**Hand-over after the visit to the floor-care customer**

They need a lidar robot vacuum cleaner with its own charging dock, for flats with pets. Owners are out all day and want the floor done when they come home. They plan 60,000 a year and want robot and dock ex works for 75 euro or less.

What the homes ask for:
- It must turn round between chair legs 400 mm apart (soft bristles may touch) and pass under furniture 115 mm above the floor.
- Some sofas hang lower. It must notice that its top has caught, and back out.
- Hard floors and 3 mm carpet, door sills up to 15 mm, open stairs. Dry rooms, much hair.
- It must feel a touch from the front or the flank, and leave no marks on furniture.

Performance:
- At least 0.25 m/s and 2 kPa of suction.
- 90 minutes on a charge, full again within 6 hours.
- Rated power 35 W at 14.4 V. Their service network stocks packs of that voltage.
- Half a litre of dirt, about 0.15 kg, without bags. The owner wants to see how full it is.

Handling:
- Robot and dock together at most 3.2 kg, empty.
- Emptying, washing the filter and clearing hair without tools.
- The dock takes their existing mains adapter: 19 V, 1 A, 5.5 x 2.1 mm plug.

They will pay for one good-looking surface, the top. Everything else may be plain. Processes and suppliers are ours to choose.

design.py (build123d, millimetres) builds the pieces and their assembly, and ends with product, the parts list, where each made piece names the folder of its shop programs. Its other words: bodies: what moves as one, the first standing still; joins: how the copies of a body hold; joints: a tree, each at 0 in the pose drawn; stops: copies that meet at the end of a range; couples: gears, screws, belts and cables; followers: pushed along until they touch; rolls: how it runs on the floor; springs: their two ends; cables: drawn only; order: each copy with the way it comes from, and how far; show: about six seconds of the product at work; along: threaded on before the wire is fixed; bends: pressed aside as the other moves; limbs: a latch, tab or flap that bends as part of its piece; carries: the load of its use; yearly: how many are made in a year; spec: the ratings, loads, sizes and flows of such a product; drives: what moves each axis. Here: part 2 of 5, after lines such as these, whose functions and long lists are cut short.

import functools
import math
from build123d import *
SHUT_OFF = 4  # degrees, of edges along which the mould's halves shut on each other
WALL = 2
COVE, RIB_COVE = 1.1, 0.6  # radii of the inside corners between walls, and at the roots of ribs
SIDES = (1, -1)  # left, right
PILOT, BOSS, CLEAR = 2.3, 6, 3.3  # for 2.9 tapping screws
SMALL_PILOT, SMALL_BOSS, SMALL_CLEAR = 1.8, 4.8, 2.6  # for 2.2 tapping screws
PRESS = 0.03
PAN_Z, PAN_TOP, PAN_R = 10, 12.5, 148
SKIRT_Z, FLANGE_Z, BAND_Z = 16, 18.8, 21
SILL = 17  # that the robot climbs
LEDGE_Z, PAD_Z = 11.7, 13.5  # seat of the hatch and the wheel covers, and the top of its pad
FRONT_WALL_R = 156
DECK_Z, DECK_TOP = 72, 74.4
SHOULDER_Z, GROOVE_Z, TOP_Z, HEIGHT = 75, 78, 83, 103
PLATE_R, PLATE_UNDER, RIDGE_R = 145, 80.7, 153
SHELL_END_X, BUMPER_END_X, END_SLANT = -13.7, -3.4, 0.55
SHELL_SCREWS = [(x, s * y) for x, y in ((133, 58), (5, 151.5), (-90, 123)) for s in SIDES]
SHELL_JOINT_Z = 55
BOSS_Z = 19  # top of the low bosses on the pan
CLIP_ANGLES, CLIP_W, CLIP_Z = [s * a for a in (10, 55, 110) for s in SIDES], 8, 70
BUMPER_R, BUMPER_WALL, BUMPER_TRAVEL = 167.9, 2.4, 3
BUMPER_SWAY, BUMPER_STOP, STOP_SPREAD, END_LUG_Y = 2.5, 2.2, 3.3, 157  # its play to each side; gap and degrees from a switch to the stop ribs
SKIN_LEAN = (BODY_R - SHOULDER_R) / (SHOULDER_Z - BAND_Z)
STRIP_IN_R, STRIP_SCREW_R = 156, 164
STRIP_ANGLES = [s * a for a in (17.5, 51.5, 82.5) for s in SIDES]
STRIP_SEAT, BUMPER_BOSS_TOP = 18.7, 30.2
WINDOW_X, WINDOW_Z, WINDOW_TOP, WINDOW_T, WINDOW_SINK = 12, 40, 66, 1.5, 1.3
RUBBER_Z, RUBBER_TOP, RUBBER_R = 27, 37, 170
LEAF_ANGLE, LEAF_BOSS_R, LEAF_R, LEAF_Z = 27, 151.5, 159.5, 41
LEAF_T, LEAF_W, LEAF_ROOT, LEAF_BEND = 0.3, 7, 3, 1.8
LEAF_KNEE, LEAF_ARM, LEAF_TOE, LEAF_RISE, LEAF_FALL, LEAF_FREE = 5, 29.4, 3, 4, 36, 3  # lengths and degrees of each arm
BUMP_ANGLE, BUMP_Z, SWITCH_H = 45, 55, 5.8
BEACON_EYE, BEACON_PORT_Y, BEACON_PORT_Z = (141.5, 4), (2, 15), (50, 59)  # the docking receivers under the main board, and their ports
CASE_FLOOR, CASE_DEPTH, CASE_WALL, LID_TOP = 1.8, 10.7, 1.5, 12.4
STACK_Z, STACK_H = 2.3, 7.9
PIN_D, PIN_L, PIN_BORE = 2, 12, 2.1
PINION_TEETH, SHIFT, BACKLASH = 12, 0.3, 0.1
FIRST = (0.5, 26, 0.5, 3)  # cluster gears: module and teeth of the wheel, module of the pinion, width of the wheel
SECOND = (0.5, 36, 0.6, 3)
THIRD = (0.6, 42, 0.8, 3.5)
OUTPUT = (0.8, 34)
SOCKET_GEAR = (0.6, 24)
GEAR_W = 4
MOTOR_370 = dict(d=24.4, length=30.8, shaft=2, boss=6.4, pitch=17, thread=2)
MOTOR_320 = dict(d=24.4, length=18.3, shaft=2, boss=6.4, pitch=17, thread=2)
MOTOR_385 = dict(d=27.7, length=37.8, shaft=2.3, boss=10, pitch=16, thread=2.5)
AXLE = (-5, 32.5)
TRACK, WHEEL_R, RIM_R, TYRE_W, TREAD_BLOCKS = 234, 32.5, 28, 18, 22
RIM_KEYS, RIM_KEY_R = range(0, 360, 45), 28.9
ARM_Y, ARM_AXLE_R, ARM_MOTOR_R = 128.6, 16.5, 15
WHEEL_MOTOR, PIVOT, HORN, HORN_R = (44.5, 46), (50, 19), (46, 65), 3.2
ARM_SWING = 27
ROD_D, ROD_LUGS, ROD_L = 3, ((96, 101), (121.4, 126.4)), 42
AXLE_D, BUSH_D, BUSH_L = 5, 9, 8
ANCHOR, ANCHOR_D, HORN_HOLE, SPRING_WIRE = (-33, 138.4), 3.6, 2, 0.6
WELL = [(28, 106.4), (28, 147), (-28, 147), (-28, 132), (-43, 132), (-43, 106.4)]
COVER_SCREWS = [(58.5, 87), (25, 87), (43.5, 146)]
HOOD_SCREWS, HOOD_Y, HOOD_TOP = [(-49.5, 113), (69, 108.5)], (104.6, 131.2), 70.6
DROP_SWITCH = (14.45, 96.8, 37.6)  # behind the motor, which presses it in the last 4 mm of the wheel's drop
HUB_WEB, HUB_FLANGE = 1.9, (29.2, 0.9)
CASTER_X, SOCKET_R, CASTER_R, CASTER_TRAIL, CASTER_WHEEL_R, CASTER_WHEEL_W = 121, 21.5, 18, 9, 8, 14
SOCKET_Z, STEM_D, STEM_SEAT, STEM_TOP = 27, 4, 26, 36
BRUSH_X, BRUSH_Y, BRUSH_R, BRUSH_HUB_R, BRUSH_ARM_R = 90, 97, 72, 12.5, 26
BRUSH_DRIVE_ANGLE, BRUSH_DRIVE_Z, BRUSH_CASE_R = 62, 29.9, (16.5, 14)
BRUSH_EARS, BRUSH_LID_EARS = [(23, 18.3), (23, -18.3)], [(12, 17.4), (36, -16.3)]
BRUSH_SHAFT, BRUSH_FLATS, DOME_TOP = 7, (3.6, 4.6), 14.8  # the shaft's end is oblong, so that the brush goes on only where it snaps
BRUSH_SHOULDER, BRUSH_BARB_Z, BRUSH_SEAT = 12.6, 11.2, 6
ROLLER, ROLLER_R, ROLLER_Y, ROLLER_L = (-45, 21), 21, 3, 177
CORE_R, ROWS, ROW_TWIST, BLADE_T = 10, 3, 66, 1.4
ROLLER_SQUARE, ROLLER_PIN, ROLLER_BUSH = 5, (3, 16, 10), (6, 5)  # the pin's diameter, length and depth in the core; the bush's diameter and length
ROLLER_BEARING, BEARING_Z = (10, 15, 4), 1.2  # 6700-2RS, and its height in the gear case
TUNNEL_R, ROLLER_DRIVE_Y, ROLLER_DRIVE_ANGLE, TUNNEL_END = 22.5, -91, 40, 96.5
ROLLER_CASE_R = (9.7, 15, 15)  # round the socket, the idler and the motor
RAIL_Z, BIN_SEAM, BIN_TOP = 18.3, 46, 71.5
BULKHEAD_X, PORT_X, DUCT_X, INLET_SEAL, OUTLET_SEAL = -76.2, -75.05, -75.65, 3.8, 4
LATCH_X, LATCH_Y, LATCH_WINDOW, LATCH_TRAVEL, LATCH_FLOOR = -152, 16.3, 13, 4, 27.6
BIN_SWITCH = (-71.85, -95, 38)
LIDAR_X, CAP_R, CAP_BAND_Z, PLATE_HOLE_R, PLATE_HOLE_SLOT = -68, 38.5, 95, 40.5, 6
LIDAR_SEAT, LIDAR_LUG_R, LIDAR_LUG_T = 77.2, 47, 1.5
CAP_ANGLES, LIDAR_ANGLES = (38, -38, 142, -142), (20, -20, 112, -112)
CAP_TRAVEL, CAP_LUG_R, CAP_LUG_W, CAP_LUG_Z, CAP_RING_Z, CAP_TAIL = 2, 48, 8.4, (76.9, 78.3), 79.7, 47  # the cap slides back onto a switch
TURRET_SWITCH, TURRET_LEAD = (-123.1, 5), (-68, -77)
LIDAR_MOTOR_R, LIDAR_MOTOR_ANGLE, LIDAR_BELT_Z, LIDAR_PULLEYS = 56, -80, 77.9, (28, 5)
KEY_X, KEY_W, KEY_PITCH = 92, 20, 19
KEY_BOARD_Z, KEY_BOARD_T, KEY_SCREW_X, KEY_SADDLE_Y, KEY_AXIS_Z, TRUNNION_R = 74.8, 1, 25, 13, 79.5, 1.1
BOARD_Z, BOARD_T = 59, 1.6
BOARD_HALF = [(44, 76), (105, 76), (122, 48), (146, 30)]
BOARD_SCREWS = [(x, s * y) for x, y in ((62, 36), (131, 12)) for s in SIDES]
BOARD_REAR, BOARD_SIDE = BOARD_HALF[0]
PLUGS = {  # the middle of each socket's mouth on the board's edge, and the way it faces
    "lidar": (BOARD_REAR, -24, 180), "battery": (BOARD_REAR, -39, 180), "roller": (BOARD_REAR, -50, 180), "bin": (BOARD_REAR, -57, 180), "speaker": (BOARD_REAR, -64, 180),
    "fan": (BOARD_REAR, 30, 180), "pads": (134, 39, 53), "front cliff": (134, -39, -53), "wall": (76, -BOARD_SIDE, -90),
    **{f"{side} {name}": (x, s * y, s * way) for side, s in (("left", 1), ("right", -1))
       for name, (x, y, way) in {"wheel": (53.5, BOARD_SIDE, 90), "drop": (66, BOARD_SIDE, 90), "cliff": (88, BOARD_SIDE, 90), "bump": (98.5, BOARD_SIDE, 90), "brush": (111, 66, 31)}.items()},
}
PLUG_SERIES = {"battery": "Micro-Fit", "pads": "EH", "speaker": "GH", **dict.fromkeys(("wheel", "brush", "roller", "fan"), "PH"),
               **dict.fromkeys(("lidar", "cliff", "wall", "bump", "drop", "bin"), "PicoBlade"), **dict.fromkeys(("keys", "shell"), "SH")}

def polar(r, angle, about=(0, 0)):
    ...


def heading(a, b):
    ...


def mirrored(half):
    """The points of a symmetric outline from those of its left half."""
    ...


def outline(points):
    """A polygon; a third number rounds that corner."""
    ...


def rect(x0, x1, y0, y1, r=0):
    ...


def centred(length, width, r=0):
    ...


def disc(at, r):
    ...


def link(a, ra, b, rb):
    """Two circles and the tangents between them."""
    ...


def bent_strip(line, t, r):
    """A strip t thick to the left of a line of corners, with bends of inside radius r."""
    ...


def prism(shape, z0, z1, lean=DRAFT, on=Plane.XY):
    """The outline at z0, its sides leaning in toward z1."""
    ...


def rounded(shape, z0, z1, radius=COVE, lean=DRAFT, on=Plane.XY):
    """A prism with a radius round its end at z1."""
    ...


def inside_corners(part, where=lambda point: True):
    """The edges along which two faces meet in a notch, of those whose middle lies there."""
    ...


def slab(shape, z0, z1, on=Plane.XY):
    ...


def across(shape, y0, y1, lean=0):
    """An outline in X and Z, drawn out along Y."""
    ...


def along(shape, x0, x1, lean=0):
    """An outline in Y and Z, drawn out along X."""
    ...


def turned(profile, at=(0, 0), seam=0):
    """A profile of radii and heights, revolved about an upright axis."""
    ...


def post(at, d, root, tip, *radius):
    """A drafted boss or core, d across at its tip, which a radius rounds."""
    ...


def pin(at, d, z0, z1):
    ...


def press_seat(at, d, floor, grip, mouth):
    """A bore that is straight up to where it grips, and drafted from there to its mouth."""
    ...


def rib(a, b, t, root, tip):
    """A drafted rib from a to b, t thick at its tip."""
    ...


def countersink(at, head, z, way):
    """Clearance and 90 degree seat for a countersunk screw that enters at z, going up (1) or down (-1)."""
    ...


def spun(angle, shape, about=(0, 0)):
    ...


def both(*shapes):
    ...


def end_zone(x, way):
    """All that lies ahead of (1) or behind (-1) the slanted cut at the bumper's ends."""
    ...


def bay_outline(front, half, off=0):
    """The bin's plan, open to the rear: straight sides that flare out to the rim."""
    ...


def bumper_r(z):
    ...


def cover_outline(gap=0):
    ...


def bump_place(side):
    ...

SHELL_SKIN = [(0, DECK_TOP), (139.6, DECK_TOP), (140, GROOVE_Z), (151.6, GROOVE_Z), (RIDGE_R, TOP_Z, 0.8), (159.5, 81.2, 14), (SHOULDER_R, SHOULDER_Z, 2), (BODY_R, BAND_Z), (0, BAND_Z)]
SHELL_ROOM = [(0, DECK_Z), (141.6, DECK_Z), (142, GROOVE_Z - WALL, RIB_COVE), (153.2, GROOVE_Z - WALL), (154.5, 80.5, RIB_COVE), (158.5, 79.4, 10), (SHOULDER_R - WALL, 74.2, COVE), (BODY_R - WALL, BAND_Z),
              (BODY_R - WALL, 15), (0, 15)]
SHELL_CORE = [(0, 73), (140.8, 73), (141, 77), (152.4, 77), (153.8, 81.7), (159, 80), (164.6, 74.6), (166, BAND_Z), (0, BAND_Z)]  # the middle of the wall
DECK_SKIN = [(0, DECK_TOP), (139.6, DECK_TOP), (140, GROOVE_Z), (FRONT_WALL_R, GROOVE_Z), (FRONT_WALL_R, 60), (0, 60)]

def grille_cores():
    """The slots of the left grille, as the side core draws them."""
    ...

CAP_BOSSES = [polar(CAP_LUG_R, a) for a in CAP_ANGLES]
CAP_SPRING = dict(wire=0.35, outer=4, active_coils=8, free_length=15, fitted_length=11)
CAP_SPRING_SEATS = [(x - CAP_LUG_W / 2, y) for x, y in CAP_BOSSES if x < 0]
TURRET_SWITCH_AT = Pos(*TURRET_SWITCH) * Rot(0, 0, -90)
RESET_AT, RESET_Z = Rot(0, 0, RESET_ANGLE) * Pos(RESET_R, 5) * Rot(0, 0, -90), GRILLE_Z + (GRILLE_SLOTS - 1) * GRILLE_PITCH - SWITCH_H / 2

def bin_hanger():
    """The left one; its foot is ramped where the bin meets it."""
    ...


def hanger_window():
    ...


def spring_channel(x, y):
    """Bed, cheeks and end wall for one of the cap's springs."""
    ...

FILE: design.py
def make_top_shell():
    lidar = (LIDAR_X, 0)
    seats, guides = [polar(LIDAR_LUG_R, a, lidar) for a in LIDAR_ANGLES], [(LIDAR_X + x, y) for x, y in CAP_BOSSES]
    key_screws = [(KEY_X + s * KEY_SCREW_X, 0) for s in SIDES]
    with BuildPart() as shell:
        rear = prism(end_zone(SHELL_END_X, -1), TOP_Z + 1, BAND_Z)
        room = turned(SHELL_ROOM, seam=0)
        add(turned(SHELL_SKIN) & (rear + slab(disc((0, 0), 151), 60, 90)))
        add(turned(DECK_SKIN, seam=180) & slab(end_zone(BUMPER_END_X, 1), 50, 90))
        add(room - slab(end_zone(BUMPER_END_X - 2, 1) - disc((0, 0), 150), GROOVE_Z - WALL, 90), mode=Mode.SUBTRACT)
        add(prism(bay_outline(-90, 110), BAND_Z - 1, DECK_Z) - slab(disc((0, 0), 150), 0, 90), mode=Mode.SUBTRACT)

        # under the deck: screw bosses, returns of the skirt, the bin bay's lintel, the clips' catches
        within = turned(SHELL_CORE, seam=90)
        ends = (rear - prism(end_zone(SHELL_END_X - 2.4, -1), BAND_Z - 1, TOP_Z + 2)) - post((0, 0), 2 * 157.9, BAND_Z - 1, TOP_Z + 2)
        add(ends & within)
        add([post(at, BOSS, 77.5 if at[0] > 0 else 82, SHELL_JOINT_Z) & within for at in SHELL_SCREWS])
        add([*both(rib((BULKHEAD_X, 43), (BULKHEAD_X, 84), 1.1, DECK_Z + 0.5, 52)), *[post(at, SMALL_BOSS, DECK_Z + 0.5, 69) for at in key_screws],
             *[spun(a, prism(rect(PLATE_R + 0.25, PLATE_R + 2, -5.5, 5.5), GROOVE_Z - 1, CLIP_Z)) for a in CLIP_ANGLES]])

        add([*[bump_place(s) * rib((-4, -0.7), (4, -0.7), 1, GROOVE_Z - 1, BUMP_Z + SWITCH_H + 0.1) for s in SIDES],  # fingers that keep the switches on their pegs
             Pos(*BIN_SWITCH[:2]) * rib((-1, -4), (-1, 4), 1, DECK_Z + 0.5, BIN_SWITCH[2] + SWITCH_H + 0.1),
             *both(Pos(*DROP_SWITCH[:2]) * rib((0.7, -4), (0.7, 4), 1, DECK_Z + 0.5, DROP_SWITCH[2] + SWITCH_H + 0.1))])
        add([RESET_AT * rib((-5, 0), (5, 0), 2.2, TOP_Z, RESET_Z + SWITCH_H) & within, *[RESET_AT * pin((x, 0), 1.9, RESET_Z + 0.8, RESET_Z + SWITCH_H) for x in (-3.25, 3.25)]])
        add(rib((BOARD_HALF[-1][0] + 0.8, 0), (FRONT_WALL_R - 2.2, 0), 1, GROOVE_Z - 1, BEACON_PORT_Z[0] - 1))  # a vane between the docking receivers
        add(both(hanger_window()), mode=Mode.SUBTRACT)
        add(both(bin_hanger()))

        # on the deck: ribs under the plate, seats of lidar, cap and keys
        ring = turned([(127.3, DECK_TOP - 0.5), (128.7, DECK_TOP - 0.5), (128.6, PLATE_UNDER), (127.4, PLATE_UNDER)], seam=180)
        add([ring - [slab(gap, 70, 90) for gap in (rect(-140, -120, -9, 15), disc((-98, -82), 6))], *[rib((x, -y), (x, y), 1.2, DECK_TOP - 0.5, PLATE_UNDER) for x, y in ((-2, 128), (46, 119.3))], rib((-2, 0), (46, 0), 1.2, DECK_TOP - 0.5, PLATE_UNDER - 0.05),
             *both(rib((-107, 70), (107, 70), 1.2, DECK_TOP - 0.5, PLATE_UNDER - 0.05) - slab(disc(polar(LIDAR_MOTOR_R, -LIDAR_MOTOR_ANGLE, lidar), 20), 70, 90)),
             *[post(at, SMALL_BOSS, DECK_TOP - 0.5, LIDAR_SEAT) for at in seats], *[post(at, SMALL_BOSS, DECK_TOP - 0.5, KEY_BOARD_Z) for at in key_screws],
             *[post(at, SMALL_BOSS, DECK_TOP - 0.5, CAP_LUG_Z[1] + 0.2) for at in guides], *[spun(a, rib((-4, 0), (4, 0), 1.4, DECK_TOP - 0.5, CAP_LUG_Z[0]), at) for at in guides for a in (0, 90)],
             *[shape for x, y in CAP_SPRING_SEATS for shape in spring_channel(LIDAR_X + x, y)], *[TURRET_SWITCH_AT * pin((x, 0), 2 + PRESS, DECK_TOP - 0.5, DECK_TOP + 5) for x in (-3.25, 3.25)],
             *both(rib((KEY_X - 3.5, KEY_SADDLE_Y), (KEY_X + 3.5, KEY_SADDLE_Y), 1.4, DECK_TOP - 0.5, PLATE_UNDER))])
        saddle = TRUNNION_R + 0.06
        add(across(disc((KEY_X, KEY_AXIS_Z), saddle) + rect(KEY_X - saddle, KEY_X + saddle, KEY_AXIS_Z, TOP_Z), -KEY_SADDLE_Y - 2, KEY_SADDLE_Y + 2), mode=Mode.SUBTRACT)

        add([*[post(at, PILOT - 0.3, SHELL_JOINT_Z - 1, 74.5) for at in SHELL_SCREWS], *[pin(at, SMALL_PILOT, 68, 79) for at in (*seats, *guides, *key_screws)], pin(TURRET_LEAD, 8, DECK_Z - 0.2, 76),
             pin(polar(LIDAR_MOTOR_R, LIDAR_MOTOR_ANGLE, lidar), 26, DECK_Z - 0.2, 76), slab(rect(KEY_X - 23, KEY_X - 11, 24, 36, 2), 70, 76),
             *[spun(a, slab(rect(PLATE_R - 2.5, PLATE_R + 0.25, -4.6, 4.6), GROOVE_Z - WALL - 0.2, 80)) for a in CLIP_ANGLES]], mode=Mode.SUBTRACT)
        add(both(*grille_cores()), mode=Mode.SUBTRACT)
    return shell.part


PLATE_SKIN = [(0, TOP_Z), (PLATE_R - 0.1, TOP_Z, 3), (PLATE_R, GROOVE_Z), (PLATE_R + 0.1, CLIP_Z - 0.1), (PLATE_R + 0.75, CLIP_Z - 0.1), (PLATE_R + 0.75, CLIP_Z - 0.6), (PLATE_R - 0.2, 67.5), (0, 67.5)]


def make_top_plate():
    with BuildPart() as plate:
        add(turned(PLATE_SKIN))
        clips = [spun(a, prism(rect(138, 152, -CLIP_W / 2, CLIP_W / 2), GROOVE_Z, 66, SHUT_OFF)) for a in CLIP_ANGLES]
        add(slab(disc((0, 0), 160), 66, GROOVE_Z) - clips, mode=Mode.SUBTRACT)
        add(turned([(0, PLATE_UNDER), (PLATE_R - 1.5, PLATE_UNDER, 1.4), (PLATE_R - 1.3, 66), (0, 66)]), mode=Mode.SUBTRACT)
        add([slab(link((LIDAR_X - PLATE_HOLE_SLOT, 0), PLATE_HOLE_R, (LIDAR_X, 0), PLATE_HOLE_R), 79.5, 85), slab(key_outline(0.25), 79.5, 85)], mode=Mode.SUBTRACT)
    return plate.part


CAP_SKIN = [(0, HEIGHT), (CAP_R - 0.15, HEIGHT, 2), (CAP_R + 0.1, TOP_Z), (PLATE_HOLE_R - 0.3, TOP_Z), (PLATE_HOLE_R - 0.25, CAP_RING_Z), (0, CAP_RING_Z)]


def make_turret_cap():
    low, high = CAP_LUG_Z
    half, inner = CAP_LUG_W / 2, CAP_R + 0.4
    with BuildPart() as cap:
        add(turned(CAP_SKIN))
        legs = [spun(a, prism(rect(35.3, 46, -2.6, 2.6), HEIGHT, low)) for a in CAP_ANGLES]
        room = turned([(0, HEIGHT - 1.8), (CAP_R - 2, HEIGHT - 1.8, COVE), (CAP_R - 1.9, CAP_BAND_Z), (CAP_R + 0.2, CAP_BAND_Z), (inner, 76), (0, 76)])
        add(room - legs, mode=Mode.SUBTRACT)

        # slotted lugs that slide on the deck's bosses, fins in the springs' ends, and the tail that presses the switch
        add([spun(a, slab(rect(inner, PLATE_HOLE_R + 0.6, -3, 3), low, CAP_RING_Z + 0.6)) for a in (*CAP_ANGLES, 180)])
        add([*[spun(a, slab(rect(inner, reach, -3, 3), low, high)) for a, reach in (*[(a, CAP_LUG_R - 3) for a in CAP_ANGLES], (180, CAP_TAIL))],
             *[slab(rect(x - half, x + CAP_TRAVEL + half, y - half, y + half, 1.5), low, high) for x, y in CAP_BOSSES],
             *[slab(rect(x - 2, x + 1, y - 1.4, y + 1.4, 0.6), low, high) for x, y in CAP_SPRING_SEATS]])
        add([slab(link((x + 0.1, y), SMALL_BOSS / 2 + 0.15, (x + CAP_TRAVEL - 0.1, y), SMALL_BOSS / 2 + 0.15), 70, 80) for x, y in CAP_BOSSES], mode=Mode.SUBTRACT)
    return cap.part


def key_outline(gap=0):
    return link((KEY_X - KEY_PITCH / 2, 0), KEY_W / 2 + gap, (KEY_X + KEY_PITCH / 2, 0), KEY_W / 2 + gap)


def make_keys():
    """One oval key that rocks on trunnions: each end stands on a switch."""
    ends = [(KEY_X + s * KEY_PITCH / 2, 0) for s in SIDES]
    with BuildPart() as keys:
        add(prism(key_outline(), KEY_AXIS_Z, TOP_Z + 0.7))
        fillet(keys.faces().sort_by(Axis.Z)[-1].edges(), 0.6)
        add(across(disc((KEY_X, KEY_AXIS_Z), TRUNNION_R), -KEY_SADDLE_Y - 1.5, KEY_SADDLE_Y + 1.5))
        add(slab(key_outline(-1.3), 78, TOP_Z - 0.8), mode=Mode.SUBTRACT)
        add([pin(at, 2.4, KEY_BOARD_Z + KEY_BOARD_T + 4.3, TOP_Z) for at in ends])
        add([turned([(0, TOP_Z + 0.45), (6, TOP_Z + 0.45), (7, TOP_Z + 0.8), (0, TOP_Z + 0.8)], at) for at in ends], mode=Mode.SUBTRACT)
    return keys.part


def make_key_board():
    with BuildPart() as board:
        with BuildSketch():
            RectangleRounded(2 * KEY_SCREW_X + 8, 22, 2)
            with Locations((KEY_SCREW_X, 0), (-KEY_SCREW_X, 0)):
                Circle(SMALL_CLEAR / 2, mode=Mode.SUBTRACT)
        extrude(amount=KEY_BOARD_T)
    return board.part


def make_key_switch():
    with BuildPart() as case:
        add([slab(centred(6, 6, 0.3), 0, 3.4), *[slab(centred(9, 0.7), 0, 0.3).moved(Pos(0, s * 2.25)) for s in SIDES]])
        add(pin((0, 0), 3.7, 2.4, 4), mode=Mode.SUBTRACT)
    return case.part


def make_key_plunger():
    with BuildPart() as plunger:
        add(pin((0, 0), 3.5, 2.8, 4.3))
    return plunger.part


def plug_series(plug):
    return PLUG_SERIES[plug.split()[-1]]


def make_main_board(drilled=True):
    with BuildPart() as board:
        with BuildSketch():
            Polygon(*mirrored(BOARD_HALF)[::-1], align=None)
            with Locations(*BOARD_SCREWS):
                Circle(SMALL_CLEAR / 2, mode=Mode.SUBTRACT)
            if drilled:  # for the peg of the battery's socket
                add(disc((BOARD_REAR + 4.6, PLUGS["battery"][1]), 1.5), mode=Mode.SUBTRACT)
        extrude(amount=BOARD_T)
    return board.part


def make_lidar_base():
    """The bought scanner's fixed part: plate, lugs, bearing hub and motor."""
    motor = polar(LIDAR_MOTOR_R, LIDAR_MOTOR_ANGLE)
    with BuildPart() as base:
        add(slab(disc((0, 0), 34) + link((0, 0), 16, motor, 13), DECK_TOP + 0.3, 76.4))
        add([spun(a, slab(rect(31, 43, -3, 3), DECK_TOP + 0.3, 76.4) + slab(rect(40.6, 43, -3, 3), 76, LIDAR_SEAT) + slab(rect(40.6, LIDAR_LUG_R, -3, 3) + disc((LIDAR_LUG_R, 0), 3), LIDAR_SEAT, LIDAR_SEAT + LIDAR_LUG_T))
             for a in LIDAR_ANGLES])
        add([turned([(0, 76), (12.5, 76), (12.5, 82), (14, 82), (14, 84), (0, 84)]), pin(motor, 24.4, 62, 75), slab(rect(motor[0] + 4, motor[0] + 9, motor[1] - 6, motor[1] + 6), 58, 62)])
        add([pin(motor, 2.1, 70, 77), *[pin(polar(LIDAR_LUG_R, a), SMALL_CLEAR, 70, 80) for a in LIDAR_ANGLES]], mode=Mode.SUBTRACT)
    return base.part


def belt_groove(r):
    return [(r + 1, LIDAR_BELT_Z - 1.2), (r + 1, LIDAR_BELT_Z - 0.8), (r, LIDAR_BELT_Z - 0.8), (r, LIDAR_BELT_Z + 0.8), (r + 1, LIDAR_BELT_Z + 0.8), (r + 1, LIDAR_BELT_Z + 1.2)]


def make_lidar_rotor():
    with BuildPart() as rotor:
        add(turned([(12.6, LIDAR_BELT_Z - 1.2), *belt_groove(LIDAR_PULLEYS[0]), (32.5, 81), (32.5, 99.5, 2), (0, 99.5), (0, 84.1), (14.1, 84.1), (14.1, 81.9), (12.6, 81.9)]))
        add([spun(200, along(disc((y, 89), r), 24, 34)) for y, r in ((-13, 3), (12, 4.5))], mode=Mode.SUBTRACT)  # laser and lens
    return rotor.part


def make_lidar_pulley():
    with BuildPart() as pulley:
        add(turned([(0, 70.1), (1, 70.1), (1, LIDAR_BELT_Z - 1.2), *belt_groove(LIDAR_PULLEYS[1]), (0, LIDAR_BELT_Z + 1.2)]))
    return pulley.part


def make_lidar_belt():
    big, small = LIDAR_PULLEYS
    motor = polar(LIDAR_MOTOR_R, LIDAR_MOTOR_ANGLE)
    with BuildPart() as belt:
        add(slab(link((0, 0), big + 1.5, motor, small + 1.5) - link((0, 0), big, motor, small), LIDAR_BELT_Z - 0.75, LIDAR_BELT_Z + 0.75))
        fillet(belt.faces().filter_by(Axis.Z).edges(), 0.5)
    return belt.part


# ---- Bumper
BUMPER_SKIN = [(0, GROOVE_Z + 0.2), (151.7, GROOVE_Z + 0.2), (RIDGE_R, TOP_Z, 0.8), (160, 81.2, 14), (bumper_r(SHOULDER_Z), SHOULDER_Z, 2), (BUMPER_R, BAND_Z), (0, BAND_Z)]
BUMPER_ROOM = [(0, GROOVE_Z + 0.2), (154.1, GROOVE_Z + 0.2), (154.7, 80.5, 0.4), (158.9, 79.3, 8), (bumper_r(74.3) - BUMPER_WALL, 74.3, COVE), (bumper_r(15) - BUMPER_WALL, 15), (0, 15)]


def window_side(gap=0):
    top = WINDOW_TOP + 0.6 - gap * 4
    end = lambda z: WINDOW_X + gap + (z - WINDOW_Z) * math.tan(math.radians(SHUT_OFF))  # its ends lean where the mould shuts
    return across(outline([(end(30), 30), (230, 30), (230, top), (end(top), top, 5)]), -172, 172)


def window_core():
    """The window's recess and the sensors' ports, as the front core draws them."""
    low, high = (bumper_r(z) - WINDOW_SINK for z in (WINDOW_Z, WINDOW_TOP))
    band = turned([(low, WINDOW_Z), (low + 2, WINDOW_Z - 0.5), (260, WINDOW_Z - 0.5), (260, WINDOW_TOP + 0.5), (high + 2, WINDOW_TOP + 0.5), (high, WINDOW_TOP)], seam=180)
    ports = [*[along(rect(s * BEACON_PORT_Y[0], s * BEACON_PORT_Y[1], *BEACON_PORT_Z, 2), 175, 160, 1) for s in SIDES],
             *[along(rect(s * 138, s * 149, 48, 58, 2), 105, 55, 1) for s in SIDES]]
    return (band & window_side()) + [port - slab(disc((0, 0), 163), 0, 90) for port in ports]


def make_bumper():
    screws = [polar(STRIP_SCREW_R, a) for a in STRIP_ANGLES]
    with BuildPart() as bumper:
        add(turned(BUMPER_SKIN, seam=180) - turned(BUMPER_ROOM, seam=180))
        add(prism(end_zone(BUMPER_END_X + 0.7, -1), 15, 90), mode=Mode.SUBTRACT)
        add([post(at, SMALL_BOSS, BUMPER_BOSS_TOP, BAND_Z) for at in screws])
        add([window_core(), *[pin(at, SMALL_PILOT, 20, BUMPER_BOSS_TOP - 1.2) for at in screws]], mode=Mode.SUBTRACT)
    return bumper.part


def make_bumper_window():
    low, high = WINDOW_Z + 0.2, WINDOW_TOP - 0.2
    r0, r1 = (bumper_r(z) - WINDOW_SINK for z in (low, high))
    with BuildPart() as window:
        add(turned([(r0, low), (r0 + WINDOW_T, low), (r1 + WINDOW_T, high + 1), (r1 - SKIN_LEAN, high + 1)], seam=180))
        add(window_side(0.2), mode=Mode.INTERSECT)
    return window.part


def make_bumper_rubber():
    with BuildPart() as rubber:
        add(turned([(bumper_r(RUBBER_Z), RUBBER_Z), (RUBBER_R, RUBBER_Z, 0.6), (RUBBER_R - 0.2, RUBBER_TOP, 0.6), (bumper_r(RUBBER_TOP), RUBBER_TOP)], seam=180))
        add(slab(rect(WINDOW_X, 200, -200, 200), 20, 40), mode=Mode.INTERSECT)
    return rubber.part


def make_bumper_strip():
    """Its underside rises toward the rim, so that it rides up a sill."""
    screws = [polar(STRIP_SCREW_R, a) for a in STRIP_ANGLES]
    with BuildPart() as strip:
        add(turned([(STRIP_IN_R, SKIRT_Z), (161, SKIRT_Z), (BUMPER_R - 0.1, SILL + 0.6, 1), (BUMPER_R, BAND_Z), (BUMPER_R - WALL, BAND_Z), (BUMPER_R - WALL - 0.1, FLANGE_Z - 0.3), (STRIP_IN_R, FLANGE_Z - 0.3)], seam=180))
        add([pin(at, 6.4, SILL + 1, BAND_Z) for at in screws])
        x, y = screws[-2]
        add(both(slab(rect(x - 3.2, x + 3.2, END_LUG_Y, y - 1), SILL + 1, BAND_Z - 0.2)))  # its stops, wide enough for its sway
        x, y = COVER_SCREWS[2]
        add(both(slab(rect(x - 4, x + 4 + BUMPER_TRAVEL, 140, y + BOSS / 2 + BUMPER_SWAY + 0.5, 2), 10, 30)), mode=Mode.SUBTRACT)
        add([slab(end_zone(BUMPER_END_X, -1), 10, 30), slab(rect(150, 159.7, -14.2, 14.2, 1), 10, 30),
             *[post(at, 4.5, 15, STRIP_SEAT) for at in screws], *[pin(at, SMALL_CLEAR, 15, 22) for at in screws]], mode=Mode.SUBTRACT)
    return strip.part


def leaf_line():
    """Corners of the outer face of the leaf's left arm: knee, crown and toe."""
    knee = (LEAF_R - LEAF_BOSS_R, LEAF_KNEE)
    crown = polar(LEAF_ARM, 90 - LEAF_RISE, knee)
    return [knee, crown, polar(LEAF_TOE, 90 - LEAF_RISE + LEAF_FALL, crown)]


def make_leaf_spring():
    """A strip with two arms whose crowns bear on the bumper; its foot lies on z = 0 with the screw hole at the origin."""
    t, r, out = LEAF_T, LEAF_BEND, LEAF_R - LEAF_BOSS_R
    with BuildPart() as leaf:
        add(slab(bent_strip(mirrored(leaf_line()[::-1])[::-1], t, r), -r - 1 - LEAF_W, -r - 1))
        add(across(outline([(-3.5, 0), (out - t, 0, r), (out - t, -r - 2), (out, -r - 2), (out, t, r + t), (-3.5, t)]), -LEAF_ROOT, LEAF_ROOT))
        add(pin((0, 0), SMALL_CLEAR, -1, 1), mode=Mode.SUBTRACT)
    return leaf.part


# ---- Gears and gear cases
def teeth(module, count, shift):
    """Involute outline, 20 degrees, with a tooth on +x."""
    alpha, pitch = math.radians(20), module * count / 2
    base, root, tip = pitch * math.cos(alpha), pitch - (1.25 - shift) * module, pitch + (1 + min(shift, 0.25)) * module
    thick = (math.pi / 2 + 2 * shift * math.tan(alpha)) * module - BACKLASH / 2

    def half(r):
        a = math.acos(min(base / r, 1))
        return math.degrees(thick / 2 / pitch + math.tan(alpha) - alpha - math.tan(a) + a)

    start = max(base, root)
    radii = [start + (tip - start) * k for k in (0, 0.15, 0.4, 0.7, 1)]
    edges = []
    for n in range(count):
        a, step = n * 360 / count, 360 / count
        edges += [Edge.make_spline([Vector(*polar(r, a + way * half(r))) for r in radii]) for way in (-1, 1)]
        edges.append(Edge.make_three_point_arc(*[polar(tip, a + k * half(tip)) for k in (-1, 0, 1)]))
        if start - root > 0.05:
            edges += [Edge.make_line(polar(root, a + way * half(start)), polar(start, a + way * half(start))) for way in (-1, 1)]
        foot = root if start - root > 0.05 else start
        edges.append(Edge.make_line(polar(foot, a + half(start)), polar(foot, a + step - half(start))))
    return Face(Wire.combine(edges)[0])


def centres(module, a, b):
    return module * (a + b) / 2


def meet(a, ra, b, rb, way):
    """The point ra from a and rb from b, to the left (1) or right (-1) of the line from a to b."""
    d = math.dist(a, b)
    return polar(ra, heading(a, b) + way * math.degrees(math.acos((ra * ra + d * d - rb * rb) / (2 * ra * d))), a)


def in_mesh(at, phase, count, other_at, other_count):
    """The angle at which the other gear's teeth fall into this one's gaps."""
    way = heading(at, other_at)
    return way + 180 + 180 / other_count - (phase - way) * count / other_count


def wheel_stations():
    """Axle, third, second and first cluster, motor."""
    way = heading(AXLE, WHEEL_MOTOR)
    third = polar(centres(OUTPUT[0], OUTPUT[1], PINION_TEETH), way, AXLE)
    second = polar(centres(THIRD[0], THIRD[1], PINION_TEETH), way - 9, third)
    first = meet(second, centres(SECOND[0], SECOND[1], PINION_TEETH), WHEEL_MOTOR, centres(FIRST[0], FIRST[1], PINION_TEETH), 1)
    return [AXLE, third, second, first, WHEEL_MOTOR]


def brush_stations():
    """Brush, third and second cluster, motor."""
    steps = [centres(g[0], g[1], PINION_TEETH) for g in (OUTPUT, THIRD, SECOND)]
    return [(sum(steps[:k]), 0) for k in range(4)]


def roller_stations():
    """Socket, idler, second cluster, motor."""
    steps = [centres(THIRD[0], SOCKET_GEAR[1], THIRD[1]), centres(THIRD[0], THIRD[1], PINION_TEETH), centres(SECOND[0], SECOND[1], PINION_TEETH)]
    return [polar(sum(steps[:k]), ROLLER_DRIVE_ANGLE, ROLLER) for k in range(4)]


def beside(a, b, station, offset):
    return polar(offset, heading(a, b) + 90, polar(station, heading(a, b), a))


ARM_EARS = [beside(AXLE, WHEEL_MOTOR, *at) for at in ((14, -17.2), (26, 16.9), (-12.5, 12.5))]
ROLLER_EARS = [beside(ROLLER, polar(1, ROLLER_DRIVE_ANGLE, ROLLER), *at) for at in ((26, 16.3), (27, -16.3))]


def motor_screws(stations, motor):
    return [polar(motor["pitch"] / 2, heading(stations[-1], stations[-2]) + s * 90, stations[-1]) for s in SIDES]


def arm_outline(inset=0):
    return link(AXLE, ARM_AXLE_R - inset, WHEEL_MOTOR, ARM_MOTOR_R - inset)


def brush_case_outline(inset=0):
    return link((0, 0), BRUSH_CASE_R[0] - inset, brush_stations()[-1], BRUSH_CASE_R[1] - inset)


def roller_case_outline(inset=0):
    socket, idler, _, motor = roller_stations()
    r = [radius - inset for radius in ROLLER_CASE_R]
    return link(socket, r[0], idler, r[1]) + link(idler, r[1], motor, r[2])


def gear_case(shape, stations, motor, extras):
    """A tub with the motor's seat and the pins' holes in its floor."""
    pins = stations[1:-1]
    with BuildPart() as case:
        add([prism(shape(), CASE_DEPTH, 0), *extras])
        add(prism(shape(CASE_WALL), CASE_DEPTH, CASE_FLOOR), mode=Mode.SUBTRACT)
        add([*[pin(at, 4.4, 1, STACK_Z - 0.15) for at in pins], *[pin(at, 4.4, -1, 1) for at in pins if math.dist(at, stations[-1]) > motor["d"] / 2 + 2.5]])
        add([*[pin(at, PIN_D - PRESS, 0 if math.dist(at, stations[-1]) > motor["d"] / 2 + 2.5 else -1, 3) for at in pins], pin(stations[-1], motor["boss"] + 0.1, -1, 3),
             *[pin(at, motor["thread"] + 0.3, -1, 3) for at in motor_screws(stations, motor)]], mode=Mode.SUBTRACT)
    return case.part


def gear_lid(shape, pins):
    """A plate with blind seats for the pins' free ends."""
    with BuildPart() as lid:
        add([slab(shape, CASE_DEPTH, LID_TOP), *[pin(at, 4.4, STACK_Z + STACK_H + 0.15, PIN_L + 1) for at in pins]])
        add([pin(at, PIN_BORE, 9, PIN_L + 0.1) for at in pins], mode=Mode.SUBTRACT)
    return lid.part


def make_cluster_gear(sizes):
    module, count, pinion_module, width = sizes
    with BuildPart() as gear:
        add([slab(teeth(module, count, -SHIFT), 0, width), slab(teeth(pinion_module, PINION_TEETH, SHIFT), width, STACK_H)])
        if count > 30:
            add(slab(disc((0, 0), module * (count / 2 - 4.5)) - disc((0, 0), 3), -1, 0.8), mode=Mode.SUBTRACT)
        add(pin((0, 0), PIN_BORE, -1, STACK_H + 1), mode=Mode.SUBTRACT)
    return gear.part


def make_first_gear():
    return make_cluster_gear(FIRST)


def make_second_gear():
    return make_cluster_gear(SECOND)


def make_third_gear():
    return make_cluster_gear(THIRD)


def make_pinion(shaft=2):
    with BuildPart() as pinion:
        add(slab(teeth(FIRST[0], PINION_TEETH, SHIFT), 0, 3.6))
        add(pin((0, 0), shaft - 0.06, -1, 5), mode=Mode.SUBTRACT)
    return pinion.part


def make_roller_pinion():
    return make_pinion(MOTOR_385["shaft"])


def output_wheel():
    with BuildPart() as gear:
        add(slab(teeth(*OUTPUT, -SHIFT), 0, GEAR_W))
        add(slab(disc((0, 0), 10.2) - disc((0, 0), 4.6), -1, 1.4), mode=Mode.SUBTRACT)
    return gear.part


def make_axle_gear():
    with BuildPart() as gear:
        add([output_wheel(), post((0, 0), 9, GEAR_W - 0.5, STACK_H)])
        add(pin((0, 0), AXLE_D + 0.2 - 0.06, -1, STACK_H + 1), mode=Mode.SUBTRACT)
    return gear.part


def brush_shaft_levels():
    return [BRUSH_DRIVE_Z - STACK_Z - z for z in (BRUSH_SHOULDER, BRUSH_BARB_Z, BRUSH_SEAT + 0.15)]


def make_brush_gear():
    """Output gear with its shaft: a journal at each end, and an oblong end with two barbs that the brush snaps on."""
    shoulder, catch, end = brush_shaft_levels()
    flat = BRUSH_FLATS[1] / 2
    barb = outline([(flat - 0.5, catch), (flat + 0.04, catch), (flat + 0.5, catch + 0.25), (flat + 0.5, catch + 0.45), (flat, catch + 1.4), (flat - 0.5, catch + 1.4)])
    with BuildPart() as gear:
        add([output_wheel(), post((0, 0), 8.6, GEAR_W - 0.5, STACK_H), post((0, 0), BRUSH_SHAFT - 0.15, STACK_H - 1, shoulder), pin((0, 0), BRUSH_SHAFT, -STACK_Z, 0.5),
             prism(centred(*[size + 0.1 for size in BRUSH_FLATS], 0.4), shoulder, end), *both(along(barb, -0.9, 0.9))])
        add(post((0, 0), 3, -STACK_Z - 1, shoulder - 2), mode=Mode.SUBTRACT)
    return gear.part


def make_idler_gear():
    with BuildPart() as gear:
        add([slab(teeth(THIRD[0], THIRD[1], -SHIFT), 0, GEAR_W), post((0, 0), 5.6, GEAR_W - 0.5, STACK_H)])
        add([slab(disc((0, 0), 9.8) - disc((0, 0), 3), -1, 1.4), pin((0, 0), PIN_BORE, -1, STACK_H + 1)], mode=Mode.SUBTRACT)
    return gear.part


SOCKET_D, SOCKET_END = 9.6, 14.7


def make_socket_gear():
    bore, _, width = ROLLER_BEARING
    shoulder = STACK_Z + STACK_H - BEARING_Z - width
    with BuildPart() as gear:
        add([slab(teeth(*SOCKET_GEAR, SHIFT), 0, GEAR_W), prism(disc((0, 0), 6), GEAR_W - 0.5, shoulder, 10), pin((0, 0), bore + PRESS, GEAR_W, shoulder + width - 1.2),
             post((0, 0), SOCKET_D - 0.1, shoulder, SOCKET_END), pin((0, 0), 4, -2.1, 0.5)])
        add(prism(centred(ROLLER_SQUARE + 0.3, ROLLER_SQUARE + 0.3, 0.3), SOCKET_END, 2), mode=Mode.SUBTRACT)
    return gear.part


def make_sleeve(bore, d, length):
    """A bush, or one ring of a bearing."""
    with BuildPart() as sleeve:
        add(turned([(bore / 2, 0), (d / 2, 0), (d / 2, length), (bore / 2, length)]))
        chamfer(sleeve.edges().filter_by(GeomType.CIRCLE), 0.15)
    return sleeve.part


def make_motor(sizes, encoder=False):
    r, length = sizes["d"] / 2, sizes["length"]
    with BuildPart() as motor:
        add(turned([(0, 1.5), (sizes["boss"] / 2, 1.5), (sizes["boss"] / 2, 0), (r, 0, 0.9), (r, 3 - length), (r - 0.5, 3 - length), (r - 0.5, -length), (3.5, -length), (3.5, -length - 1.5), (0, -length - 1.5)]))
        add([slab(rect(-1.2, 1.2, s * r * 0.66 - 0.2, s * r * 0.66 + 0.2), -length - 3.5, -length) for s in SIDES])  # terminals
        if encoder:  # board, magnet disc and plug
            add([pin((0, 0), 2 * r - 0.5, -length - 2.7, -length - 1.5), pin((0, 0), 10, -length - 6, -length - 2.5), slab(rect(6, 10.5, -6, 6), -length - 7.5, -length - 2.5)])
        add([pin((0, 0), sizes["shaft"] + 0.04, -3, 2), *[pin((s * sizes["pitch"] / 2, 0), sizes["thread"], -3, 1) for s in SIDES]], mode=Mode.SUBTRACT)
    return motor.part

def make_motor_shaft(sizes):
    r = sizes["shaft"] / 2
    with BuildPart() as shaft:
        add(turned([(0, -2.9), (r, -2.9), (r, 6.2), (r - 0.3, 6.5), (0, 6.5)]))
    return shaft.part


def make_dowel(d, length):
    with BuildPart() as dowel:
        Cylinder(d / 2, length, align=(Align.CENTER, Align.CENTER, Align.MIN))
        chamfer(dowel.edges().filter_by(GeomType.CIRCLE), d / 10)
    return dowel.part


# ---- Wheel modules: the right arm is drawn in X and Z of the robot, with its z pointing outboard
SLEEVE_END = ROD_LUGS[1][1] + 0.2 - ARM_Y
BUSH_Z = CASE_FLOOR + 0.35 - BUSH_L
HUB_FACE = TRACK / 2 - TYRE_W / 2 - ARM_Y


def make_arm_case():
    stations = wheel_stations()
    leg = outline([(PIVOT[0] - 3.4, PIVOT[1]), (PIVOT[0] + 3.4, PIVOT[1]), (WHEEL_MOTOR[0] + 11.5, WHEEL_MOTOR[1] - 7), (WHEEL_MOTOR[0] - 2, WHEEL_MOTOR[1] - 13)])
    extras = [*[post(at, 4.8, CASE_DEPTH, 3) for at in ARM_EARS], prism(leg, CASE_DEPTH, CASE_DEPTH - 2.8), post(PIVOT, 6.9, CASE_DEPTH, SLEEVE_END),
              *[rib((PIVOT[0] + s * 1.9, PIVOT[1] + 1.8), polar(ARM_MOTOR_R - 0.8, a, WHEEL_MOTOR), 1.8, CASE_DEPTH, 0.5) for s, a in ((1, -46), (-1, -91))],
              prism(link(HORN, HORN_R, (HORN[0], HORN[1] - 7), HORN_R), CASE_DEPTH, CASE_DEPTH - 1.8), post(AXLE, BUSH_D + 3.6, 1, BUSH_Z - 1)]
    with BuildPart() as case:
        add(gear_case(arm_outline, stations, MOTOR_370, extras))
        lands = [spun(a, prism(rect(3, 6, -0.6, 0.6), BUSH_Z - 1, CASE_FLOOR - 1.5), AXLE) for a in range(0, 360, 90)]  # crush ribs that grip the bush
        add([post(AXLE, BUSH_D + 0.4, 3, BUSH_Z) - lands + pin(AXLE, BUSH_D - 2 * PRESS, BUSH_Z, 3), pin(AXLE, AXLE_D + 1.5, -10, 0), press_seat(PIVOT, ROD_D - 0.05, SLEEVE_END - 1, SLEEVE_END + 5, 12), pin(HORN, HORN_HOLE, 5, 12),
             *[post(at, SMALL_PILOT - 0.1, 12, 4.2) for at in ARM_EARS]], mode=Mode.SUBTRACT)
    return case.part


def make_arm_lid():
    with BuildPart() as lid:
        add([gear_lid(arm_outline() + [disc(at, 2.9) for at in ARM_EARS], wheel_stations()[1:-1]), pin(AXLE, 8.4, STACK_Z + STACK_H + 0.15, PIN_L + 1.4)])
        add([pin(AXLE, AXLE_D + 0.1, 9, PIN_L + 0.3), *[countersink(at, 3.8, LID_TOP, -1) for at in ARM_EARS]], mode=Mode.SUBTRACT)
    return lid.part


def make_left_arm_case():
    with BuildPart() as case:
        add(mirror(make_arm_case(), Plane.XY, mode=Mode.PRIVATE))
    return case.part


def make_left_arm_lid():
    with BuildPart() as lid:
        add(mirror(make_arm_lid(), Plane.XY, mode=Mode.PRIVATE))
    return lid.part


AXLE_PROFILE = [(0, HUB_FACE + 2.6), (2, HUB_FACE + 2.6), (2.3, HUB_FACE + 3.1), (2.3, BUSH_Z - 1.3), (AXLE_D / 2 - 0.02, BUSH_Z - 0.9), (AXLE_D / 2 - 0.02, STACK_Z), (AXLE_D / 2 + 0.1, STACK_Z + 0.3),
                (AXLE_D / 2 + 0.1, STACK_Z + STACK_H - 0.6), (AXLE_D / 2 - 0.02, STACK_Z + STACK_H - 0.3), (AXLE_D / 2 - 0.02, PIN_L - 0.3), (AXLE_D / 2 - 0.3, PIN_L), (0, PIN_L)]
ROD_PROFILE = [(0, -1.2), (2.5, -1.2), (2.7, -1), (2.7, 0), (ROD_D / 2, 0), (ROD_D / 2, ROD_L - 0.5), (ROD_D / 2 - 0.3, ROD_L), (0, ROD_L)]
STEM_PROFILE = [(0, 18.7), (1.7, 18.7), (STEM_D / 2, 19.2), (STEM_D / 2, STEM_SEAT - 1.2), (3.5, STEM_SEAT - 1.2), (3.5, STEM_SEAT), (STEM_D / 2, STEM_SEAT), (STEM_D / 2, STEM_TOP + 2.2),
                (1.7, STEM_TOP + 2.6), (0, STEM_TOP + 2.6)]
CLIP_GROOVE = (3.2, STEM_TOP + 0.15, STEM_TOP + 0.8)  # for an E-clip to DIN 6799


def make_axle():
    """Knurled at the seats of hub and gear."""
    with BuildPart() as axle:
        add(turned(AXLE_PROFILE))
    return axle.part


def make_pivot_rod():
    with BuildPart() as rod:
        add(turned(ROD_PROFILE))
    return rod.part


def make_bush():
    with BuildPart() as bush:
        add(turned([(AXLE_D / 2, 0), (BUSH_D / 2 - 0.3, 0), (BUSH_D / 2, 0.3), (BUSH_D / 2, BUSH_L), (AXLE_D / 2, BUSH_L)]))
    return bush.part


def make_wheel_hub():
    """A dish, closed on its inboard face at z = 0, where its flange lies sunk in the tyre."""
    boss_top, (flange_r, flange_t) = BUSH_Z - 1.3 - HUB_FACE, HUB_FLANGE
    with BuildPart() as hub:
        add(turned([(0, 0), (flange_r, 0), (flange_r, flange_t), (RIM_R + 0.1, flange_t), (RIM_R - 0.1, TYRE_W + 0.6), (RIM_R - 1.6, TYRE_W + 0.6), (RIM_R - 1.8, HUB_WEB), (0, HUB_WEB)]))
        add([post((0, 0), 8.6, 1, boss_top), *[spun(a, rib((3.6, 0), (RIM_R - 1, 0), 1.1, 1, boss_top - 1)) for a in range(0, 360, 60)]])
        fillet(inside_corners(hub.part, lambda p: math.hypot(p.X, p.Y) < RIM_R - 1 and p.Z < boss_top - 1.5), RIB_COVE)
        add([spun(a, rib((RIM_R - 0.8, 0), (RIM_KEY_R, 0), 1.3, flange_t - 0.5, TYRE_W)) for a in RIM_KEYS])
        add([pin((0, 0), 4.6 - 0.07, HUB_WEB + 0.2, 20), turned([(0, 9.5), (2.265, 9.5), (2.45, 10), (2.55, 20), (0, 20)])], mode=Mode.SUBTRACT)
    return hub.part


def make_tyre():
    step, carcass, stretch = 360 / TREAD_BLOCKS, WHEEL_R - 2, 0.6
    with BuildPart() as tyre:
        for row, phase in enumerate((0, step / 2)):
            with BuildSketch(Plane.XY.offset(row * TYRE_W / 2)):
                with BuildLine():
                    for k in range(TREAD_BLOCKS):
                        a = phase + k * step
                        ThreePointArc(polar(WHEEL_R, a - 0.3 * step), polar(WHEEL_R, a), polar(WHEEL_R, a + 0.3 * step))
                        Polyline(polar(WHEEL_R, a + 0.3 * step), polar(carcass, a + 0.35 * step), polar(carcass, a + 0.65 * step), polar(WHEEL_R, a + 0.7 * step))
                make_face()
                Circle(RIM_R - stretch, mode=Mode.SUBTRACT)
                add([spun(a, rect(RIM_R - 1, RIM_KEY_R, -0.8, 0.8)) for a in RIM_KEYS], mode=Mode.SUBTRACT)
            extrude(amount=TYRE_W / 2)
        add(pin((0, 0), 2 * (HUB_FLANGE[0] - stretch), -1, HUB_FLANGE[1]), mode=Mode.SUBTRACT)
    return tyre.part


def arm_edge(way, swing=0):
    """A point on the arm's back (1) or belly (-1) and its slope, with the arm swung down so far."""
    slope = heading(AXLE, WHEEL_MOTOR) - way * math.degrees(math.asin((ARM_AXLE_R - ARM_MOTOR_R) / math.dist(AXLE, WHEEL_MOTOR)))
    point = polar(ARM_AXLE_R, slope + way * 90, AXLE)
    return polar(math.dist(PIVOT, point), heading(PIVOT, point) + swing, PIVOT), slope + swing


def arm_edge_z(x, way, swing=0):
    (x0, z0), slope = arm_edge(way, swing)
    return z0 + (x - x0) * math.tan(math.radians(slope))


def make_wheel_cover():
    """The left one; its lugs carry the arm's rod, and its lip stops the arm's drop."""
    lip_x = WELL[0][0] + 0.3
    lug = outline([(PIVOT[0] - 4.4, LEDGE_Z - 0.5), (PIVOT[0] + 4.4, LEDGE_Z - 0.5), (PIVOT[0] + 3.5, PIVOT[1] + 3.4, 3), (PIVOT[0] - 3.5, PIVOT[1] + 3.4, 3)])
    with BuildPart() as cover:
        add(slab(cover_outline(), PAN_Z, LEDGE_Z))
        add([across(lug, y0 - 1, y1 + 1) & prism(rect(40, 60, y0 + 0.2, y1 + 0.05), LEDGE_Z - 0.5, 25) for y0, y1 in ROD_LUGS])
        add(prism(rect(lip_x, lip_x + 2.4, 130, 137.6), LEDGE_Z, arm_edge_z(lip_x, -1, ARM_SWING)))
        add([rib((PIVOT[0] + s * 3.4, 92.6), (PIVOT[0] + s * 3.4, y), 1.2, LEDGE_Z - 0.5, 15.2) for s, y in zip(SIDES, (136, 126))])
        add([across(disc(PIVOT, ROD_D / 2 + 0.1), 90, 130), *[countersink(at, 5.5, PAN_Z, 1) for at in COVER_SCREWS]], mode=Mode.SUBTRACT)
    return cover.part


def make_right_wheel_cover():
    with BuildPart() as cover:
        add(mirror(make_wheel_cover(), Plane.XZ, mode=Mode.PRIVATE))
    return cover.part


def hood_skin():
    profile = outline([(-45, BOSS_Z), (64.4, BOSS_Z), (63.8, HOOD_TOP, 5), (-44.4, HOOD_TOP, 35)])
    open_side = HOOD_Y[1] + (HOOD_TOP - BOSS_Z) * math.tan(math.radians(SHUT_OFF))
    return across(profile, 90, 140) & prism(rect(-60, 80, HOOD_Y[0], 140), BOSS_Z, 75) & prism(rect(-60, 80, 90, open_side), BOSS_Z, 75, SHUT_OFF)


def hood_cores():
    """The openings that clear the motor and the cliff sensor."""
    arch = across(outline([(15, 10), (62, 10), (59, 60.5, 8), (18, 60.5, 8)]), 100, 112)
    return [arch & prism(rect(0, 80, 101.4, 120), 10, 61, SHUT_OFF), prism(rect(60, 65.4, 123.2, 140), 10, 22.5, SHUT_OFF)]


def make_wheel_housing():
    """The left one: mudguard, dividing wall and the arm's upper stop."""
    room = across(outline([(-43.1, 10), (62.2, 10), (61.55, HOOD_TOP - 1.8, 3.2), (-42.45, HOOD_TOP - 1.8, 33.2)]), 90, 140) & prism(rect(-60, 80, HOOD_Y[0] + 1.4, 140), 10, 75)
    finger = across(outline([(-9, arm_edge_z(-9, 1)), (5, arm_edge_z(5, 1)), (5.4, HOOD_TOP), (-9.4, HOOD_TOP)]), 120, 140) & prism(rect(-20, 20, 128.7, 140), 75, 40)
    with BuildPart() as hood:
        add(hood_skin())
        add(room - finger, mode=Mode.SUBTRACT)
        fillet(inside_corners(hood.part, lambda p: p.Y < HOOD_Y[0] + 3), RIB_COVE)
        add(hood_cores(), mode=Mode.SUBTRACT)
        add([slab(link(at, 3.6, (at[0] + way * 6, at[1]), 3.6) & rect(*span, 90, 140), BOSS_Z, BOSS_Z + WALL) for at, way, span in zip(HOOD_SCREWS, (1, -1), ((-60, -44), (63.4, 80)))])
        add([pin(at, CLEAR, 15, 25) for at in HOOD_SCREWS], mode=Mode.SUBTRACT)
    return hood.part


def make_right_wheel_housing():
    with BuildPart() as hood:
        add(mirror(make_wheel_housing(), Plane.XZ, mode=Mode.PRIVATE))
    return hood.part


SPRING_HOOKS = (ANCHOR[0] - (ANCHOR_D + SPRING_WIRE) / 2, HORN[0] - (HORN_HOLE - SPRING_WIRE) / 2)  # behind the post and in the horn's hole
WHEEL_SPRING = dict(wire=SPRING_WIRE, outer=5.5, active_coils=56, free_length=46, initial_tension=1.5, fitted_length=SPRING_HOOKS[1] - SPRING_HOOKS[0])  # initial tension in N
LATCH_SPRING = dict(wire=0.6, outer=8, active_coils=8, free_length=28, fitted_length=BIN_SEAM - LATCH_FLOOR)


def make_spring(sizes):
    with BuildPart() as spring:
        with BuildSketch():
            Circle(sizes["outer"] / 2)
            Circle(sizes["outer"] / 2 - sizes["wire"], mode=Mode.SUBTRACT)
        extrude(amount=sizes["fitted_length"])
    return spring.part


def make_wheel_spring():
    return make_spring(WHEEL_SPRING)


def make_cap_spring():
    return make_spring(CAP_SPRING)


def make_latch_spring():
    return make_spring(LATCH_SPRING)


# ---- Caster
def make_caster_body():
    half, top, roof = CASTER_WHEEL_W / 2 + 0.5, STEM_SEAT - 1.2, 17.2
    pocket = lambda k: rect(-25, CASTER_WHEEL_R - CASTER_TRAIL + 0.9 + k, -half - k, half + k, 1)
    with BuildPart() as body:
        add(turned([(0, 5), (11, 5, 6), (CASTER_R - 0.15, 11, 6), (CASTER_R, top - 1), (0, top - 1)]))
        room = turned([(0, 6.8), (10.4, 6.8, 4), (CASTER_R - 1.9, 12, 4), (CASTER_R - 1.7, 30), (0, 30)])
        cheeks = prism(rect(-CASTER_TRAIL - 3.2, -CASTER_TRAIL + 3.2, -16, 16), 0, 11.4)
        add(room - prism(pocket(1.7), 0, roof + 1.7) - cheeks, mode=Mode.SUBTRACT)
        add([post((0, 0), 8, 17.5, top), post((0, 0), 8, 5.5, 18) & slab(rect(0.6, 10, -10, 10), 0, 30)])
        fillet(inside_corners(body.part, lambda p: p.Z > roof + 1), 0.8)
        slot = across(outline([(-CASTER_TRAIL - 1.7, 0), (-CASTER_TRAIL + 1.7, 0), (-CASTER_TRAIL + 1.46, CASTER_WHEEL_R), (-CASTER_TRAIL - 1.46, CASTER_WHEEL_R)]) + disc((-CASTER_TRAIL, CASTER_WHEEL_R), 1.46), -11.2, 11.2)
        add([rounded(pocket(0), 0, roof, 0.8), slot, pin((0, 0), STEM_D - 0.06, 18.4, 30)], mode=Mode.SUBTRACT)
    return body.part


def make_caster_roller():
    half, r = CASTER_WHEEL_W / 2, CASTER_WHEEL_R
    with BuildPart() as roller:
        with BuildSketch(Plane.XZ):
            with BuildLine():
                ThreePointArc((r - 1.4, -half), (r, 0), (r - 1.4, half))
                Polyline((r - 1.4, half), (4.8, half), (4.7, 1), (3.1, 1), (3, half), (1.6, half), (1.6, -half), (3, -half), (3.1, -1), (4.7, -1), (4.8, -half), (r - 1.4, -half))
            make_face()
        revolve(axis=Axis.Z)
    return roller.part


def make_caster_stem():
    d, low, high = CLIP_GROOVE
    with BuildPart() as stem:
        add(turned(STEM_PROFILE))
        add(slab(disc((0, 0), 4) - disc((0, 0), d / 2), low, high), mode=Mode.SUBTRACT)
    return stem.part


def make_e_clip():
    with BuildPart() as clip:
        add(slab(disc((0, 0), 3.5) - disc((0, 0), CLIP_GROOVE[0] / 2) - rect(-5, 0, -1.35, 1.35), 0, 0.6))
    return clip.part


# ---- Side brushes
def make_brush_case():
    ears = [slab(link(at, 2.9, (at[0], 0), 2.9), CASE_DEPTH - 2.5, CASE_DEPTH) for at in BRUSH_EARS] + [post(at, 4.8, CASE_DEPTH, 3) for at in BRUSH_LID_EARS]
    with BuildPart() as case:
        add([gear_case(brush_case_outline, brush_stations(), MOTOR_320, ears), pin((0, 0), 10, 0, STACK_Z - 0.15)])
        add([pin((0, 0), BRUSH_SHAFT + 0.15, -1, 3), *[pin(at, SMALL_CLEAR, 5, 12) for at in BRUSH_EARS], *[post(at, SMALL_PILOT - 0.1, 12, 4.2) for at in BRUSH_LID_EARS]], mode=Mode.SUBTRACT)
    return case.part


FELT_T = 0.8


def make_brush_lid():
    with BuildPart() as lid:
        add([gear_lid(brush_case_outline() + [link(at, 2.9, (at[0], 0), 2.9) for at in (*BRUSH_EARS, *BRUSH_LID_EARS)], brush_stations()[1:-1]),
             pin((0, 0), 11, STACK_Z + STACK_H + 0.15, BRUSH_DRIVE_Z - DOME_TOP - FELT_T)])
        add([pin((0, 0), BRUSH_SHAFT + 0.15, 9, 16), *[pin(at, SMALL_CLEAR, 9, 14) for at in BRUSH_EARS], *[countersink(at, 3.8, LID_TOP, -1) for at in BRUSH_LID_EARS]], mode=Mode.SUBTRACT)
    return lid.part


def make_felt_washer():
    with BuildPart() as washer:
        with BuildSketch():
            Circle(7)
            Circle(BRUSH_SHAFT / 2 + 0.05, mode=Mode.SUBTRACT)
        extrude(amount=1)
    return washer.part


TUFT_ROOT, TUFT_Z, TUFT_H, TUFT_W, TUFT_DIP = 15, 5, 2.2, 4, 8  # left straight, a bundle would end 3 mm below the floor


def tuft_z(r):
    return TUFT_Z - (r - TUFT_ROOT) * math.tan(math.radians(TUFT_DIP))


def tuft_slot(top):
    """Its mouth opens upward, where the mould's halves shut."""
    end, half = BRUSH_ARM_R + 1, TUFT_W / 2
    plan = slab(rect(0, BRUSH_ARM_R - 0.5, -half, half), 0, 9) + prism(rect(BRUSH_ARM_R - 1.2, end - 0.3, -half - 0.36, half + 0.36), 8, 3, SHUT_OFF)
    return across(outline([(TUFT_ROOT, TUFT_Z), (end, tuft_z(end)), (end, top), (TUFT_ROOT, top)]), -TUFT_W, TUFT_W) & plan


def hub_windows():
    # The side cores that pierce the fingers leave two holes in the rim
    return both(across(rect(-1.1, 1.1, BRUSH_BARB_Z - 1.7, BRUSH_BARB_Z), 2, 40))


def make_brush_hub():
    (jaw, flat), top = [size / 2 + 0.08 for size in BRUSH_FLATS], BRUSH_SHOULDER - 0.3
    rim = 8.2  # the hub slopes up to here, past the lip of its recess, so that it rides up a sill
    arm = across(outline([(7, 3.2), (19, 3.2), (BRUSH_ARM_R + 1, tuft_z(BRUSH_ARM_R + 1) - 1.2), (BRUSH_ARM_R + 1, 7.2), (14, 7.2), (12.6, rim), (7, rim)]), -4, 4) & prism(rect(8, BRUSH_ARM_R, -3.3, 3.3), rim, 1)
    with BuildPart() as hub:
        add(turned([(0, 3.6), (4, 3.6), (4.6, 3), (8, 3, 2), (BRUSH_HUB_R, rim), (BRUSH_HUB_R - 0.1, top), (0, top)]))
        add([spun(a, arm) for a in (0, 120, 240)])
        add(turned([(0, 5.2), (4.2, 5.2), (7.6, 5), (BRUSH_HUB_R - 1.8, rim + 0.5), (BRUSH_HUB_R - 1.6, 13), (0, 13)]), mode=Mode.SUBTRACT)

        # two braced jaws take the torque, two fingers spring over the shaft's barbs
        core = turned([(0, 4.4), (7.8, 4.2), (BRUSH_HUB_R - 1, rim + 0.3), (BRUSH_HUB_R - 1, 13), (0, 13)])  # the middle of the wall
        jaws = [prism(rect(jaw, jaw + 1.6, -2.1, 2.1), 5, top), rib((jaw + 1, 0), (BRUSH_HUB_R - 0.5, 0), 1.1, 4.9, top - 0.5) & core]
        add([*[spun(a, shape) for a in (0, 180) for shape in jaws], *both(prism(rect(-2.1, 2.1, flat, flat + 1.15), 5, top)), pin((0, 0), 3, 5, BRUSH_SEAT)])
        add([*hub_windows(), *[spun(a, tuft_slot(8)) for a in (0, 120, 240)]], mode=Mode.SUBTRACT)
    return hub.part


def make_bristle_bundle():
    strands, tip_w, tip_h, ferrule = 7, 14, 5.6, BRUSH_ARM_R + 2
    plan = [(15.1, -TUFT_W / 2), (ferrule, -TUFT_W / 2)]
    for k in range(strands):
        y = -tip_w / 2 + k * (tip_w + 0.3) / strands
        plan += [(BRUSH_R - 0.3, y), (BRUSH_R - 0.3, y + (tip_w + 0.3) / strands - 0.3)] + [(44, (y + (tip_w + 0.3) / strands - 0.15) * 0.56)] * (k < strands - 1)
    with BuildPart() as bundle:
        with BuildSketch(Plane.XZ):
            with BuildLine():
                Polyline((ferrule, tuft_z(ferrule)), (14, tuft_z(14)), (14, tuft_z(14) + TUFT_H), (ferrule, tuft_z(ferrule) + TUFT_H))
                Spline((ferrule, tuft_z(ferrule) + TUFT_H), (50, 3.7), (BRUSH_R, tip_h), tangents=((1, -0.14), (1, 0.1)))
                Polyline((BRUSH_R, tip_h), (BRUSH_R, 0), (62, 0))
                Spline((62, 0), (ferrule, tuft_z(ferrule)), tangents=((-1, 0), (-1, 0.14)))
            make_face()
        extrude(amount=10, both=True)
        add(slab(outline([*plan, (ferrule, TUFT_W / 2), (15.1, TUFT_W / 2)]), -1, 10), mode=Mode.INTERSECT)
    return bundle.part


# ---- Roller: its pieces are drawn about z, with the drive end at -z
ROW_REACH = ROLLER_L / 2 - 2


def row_angle(z):
    return ROW_TWIST * (abs(z) / ROW_REACH - 0.5)
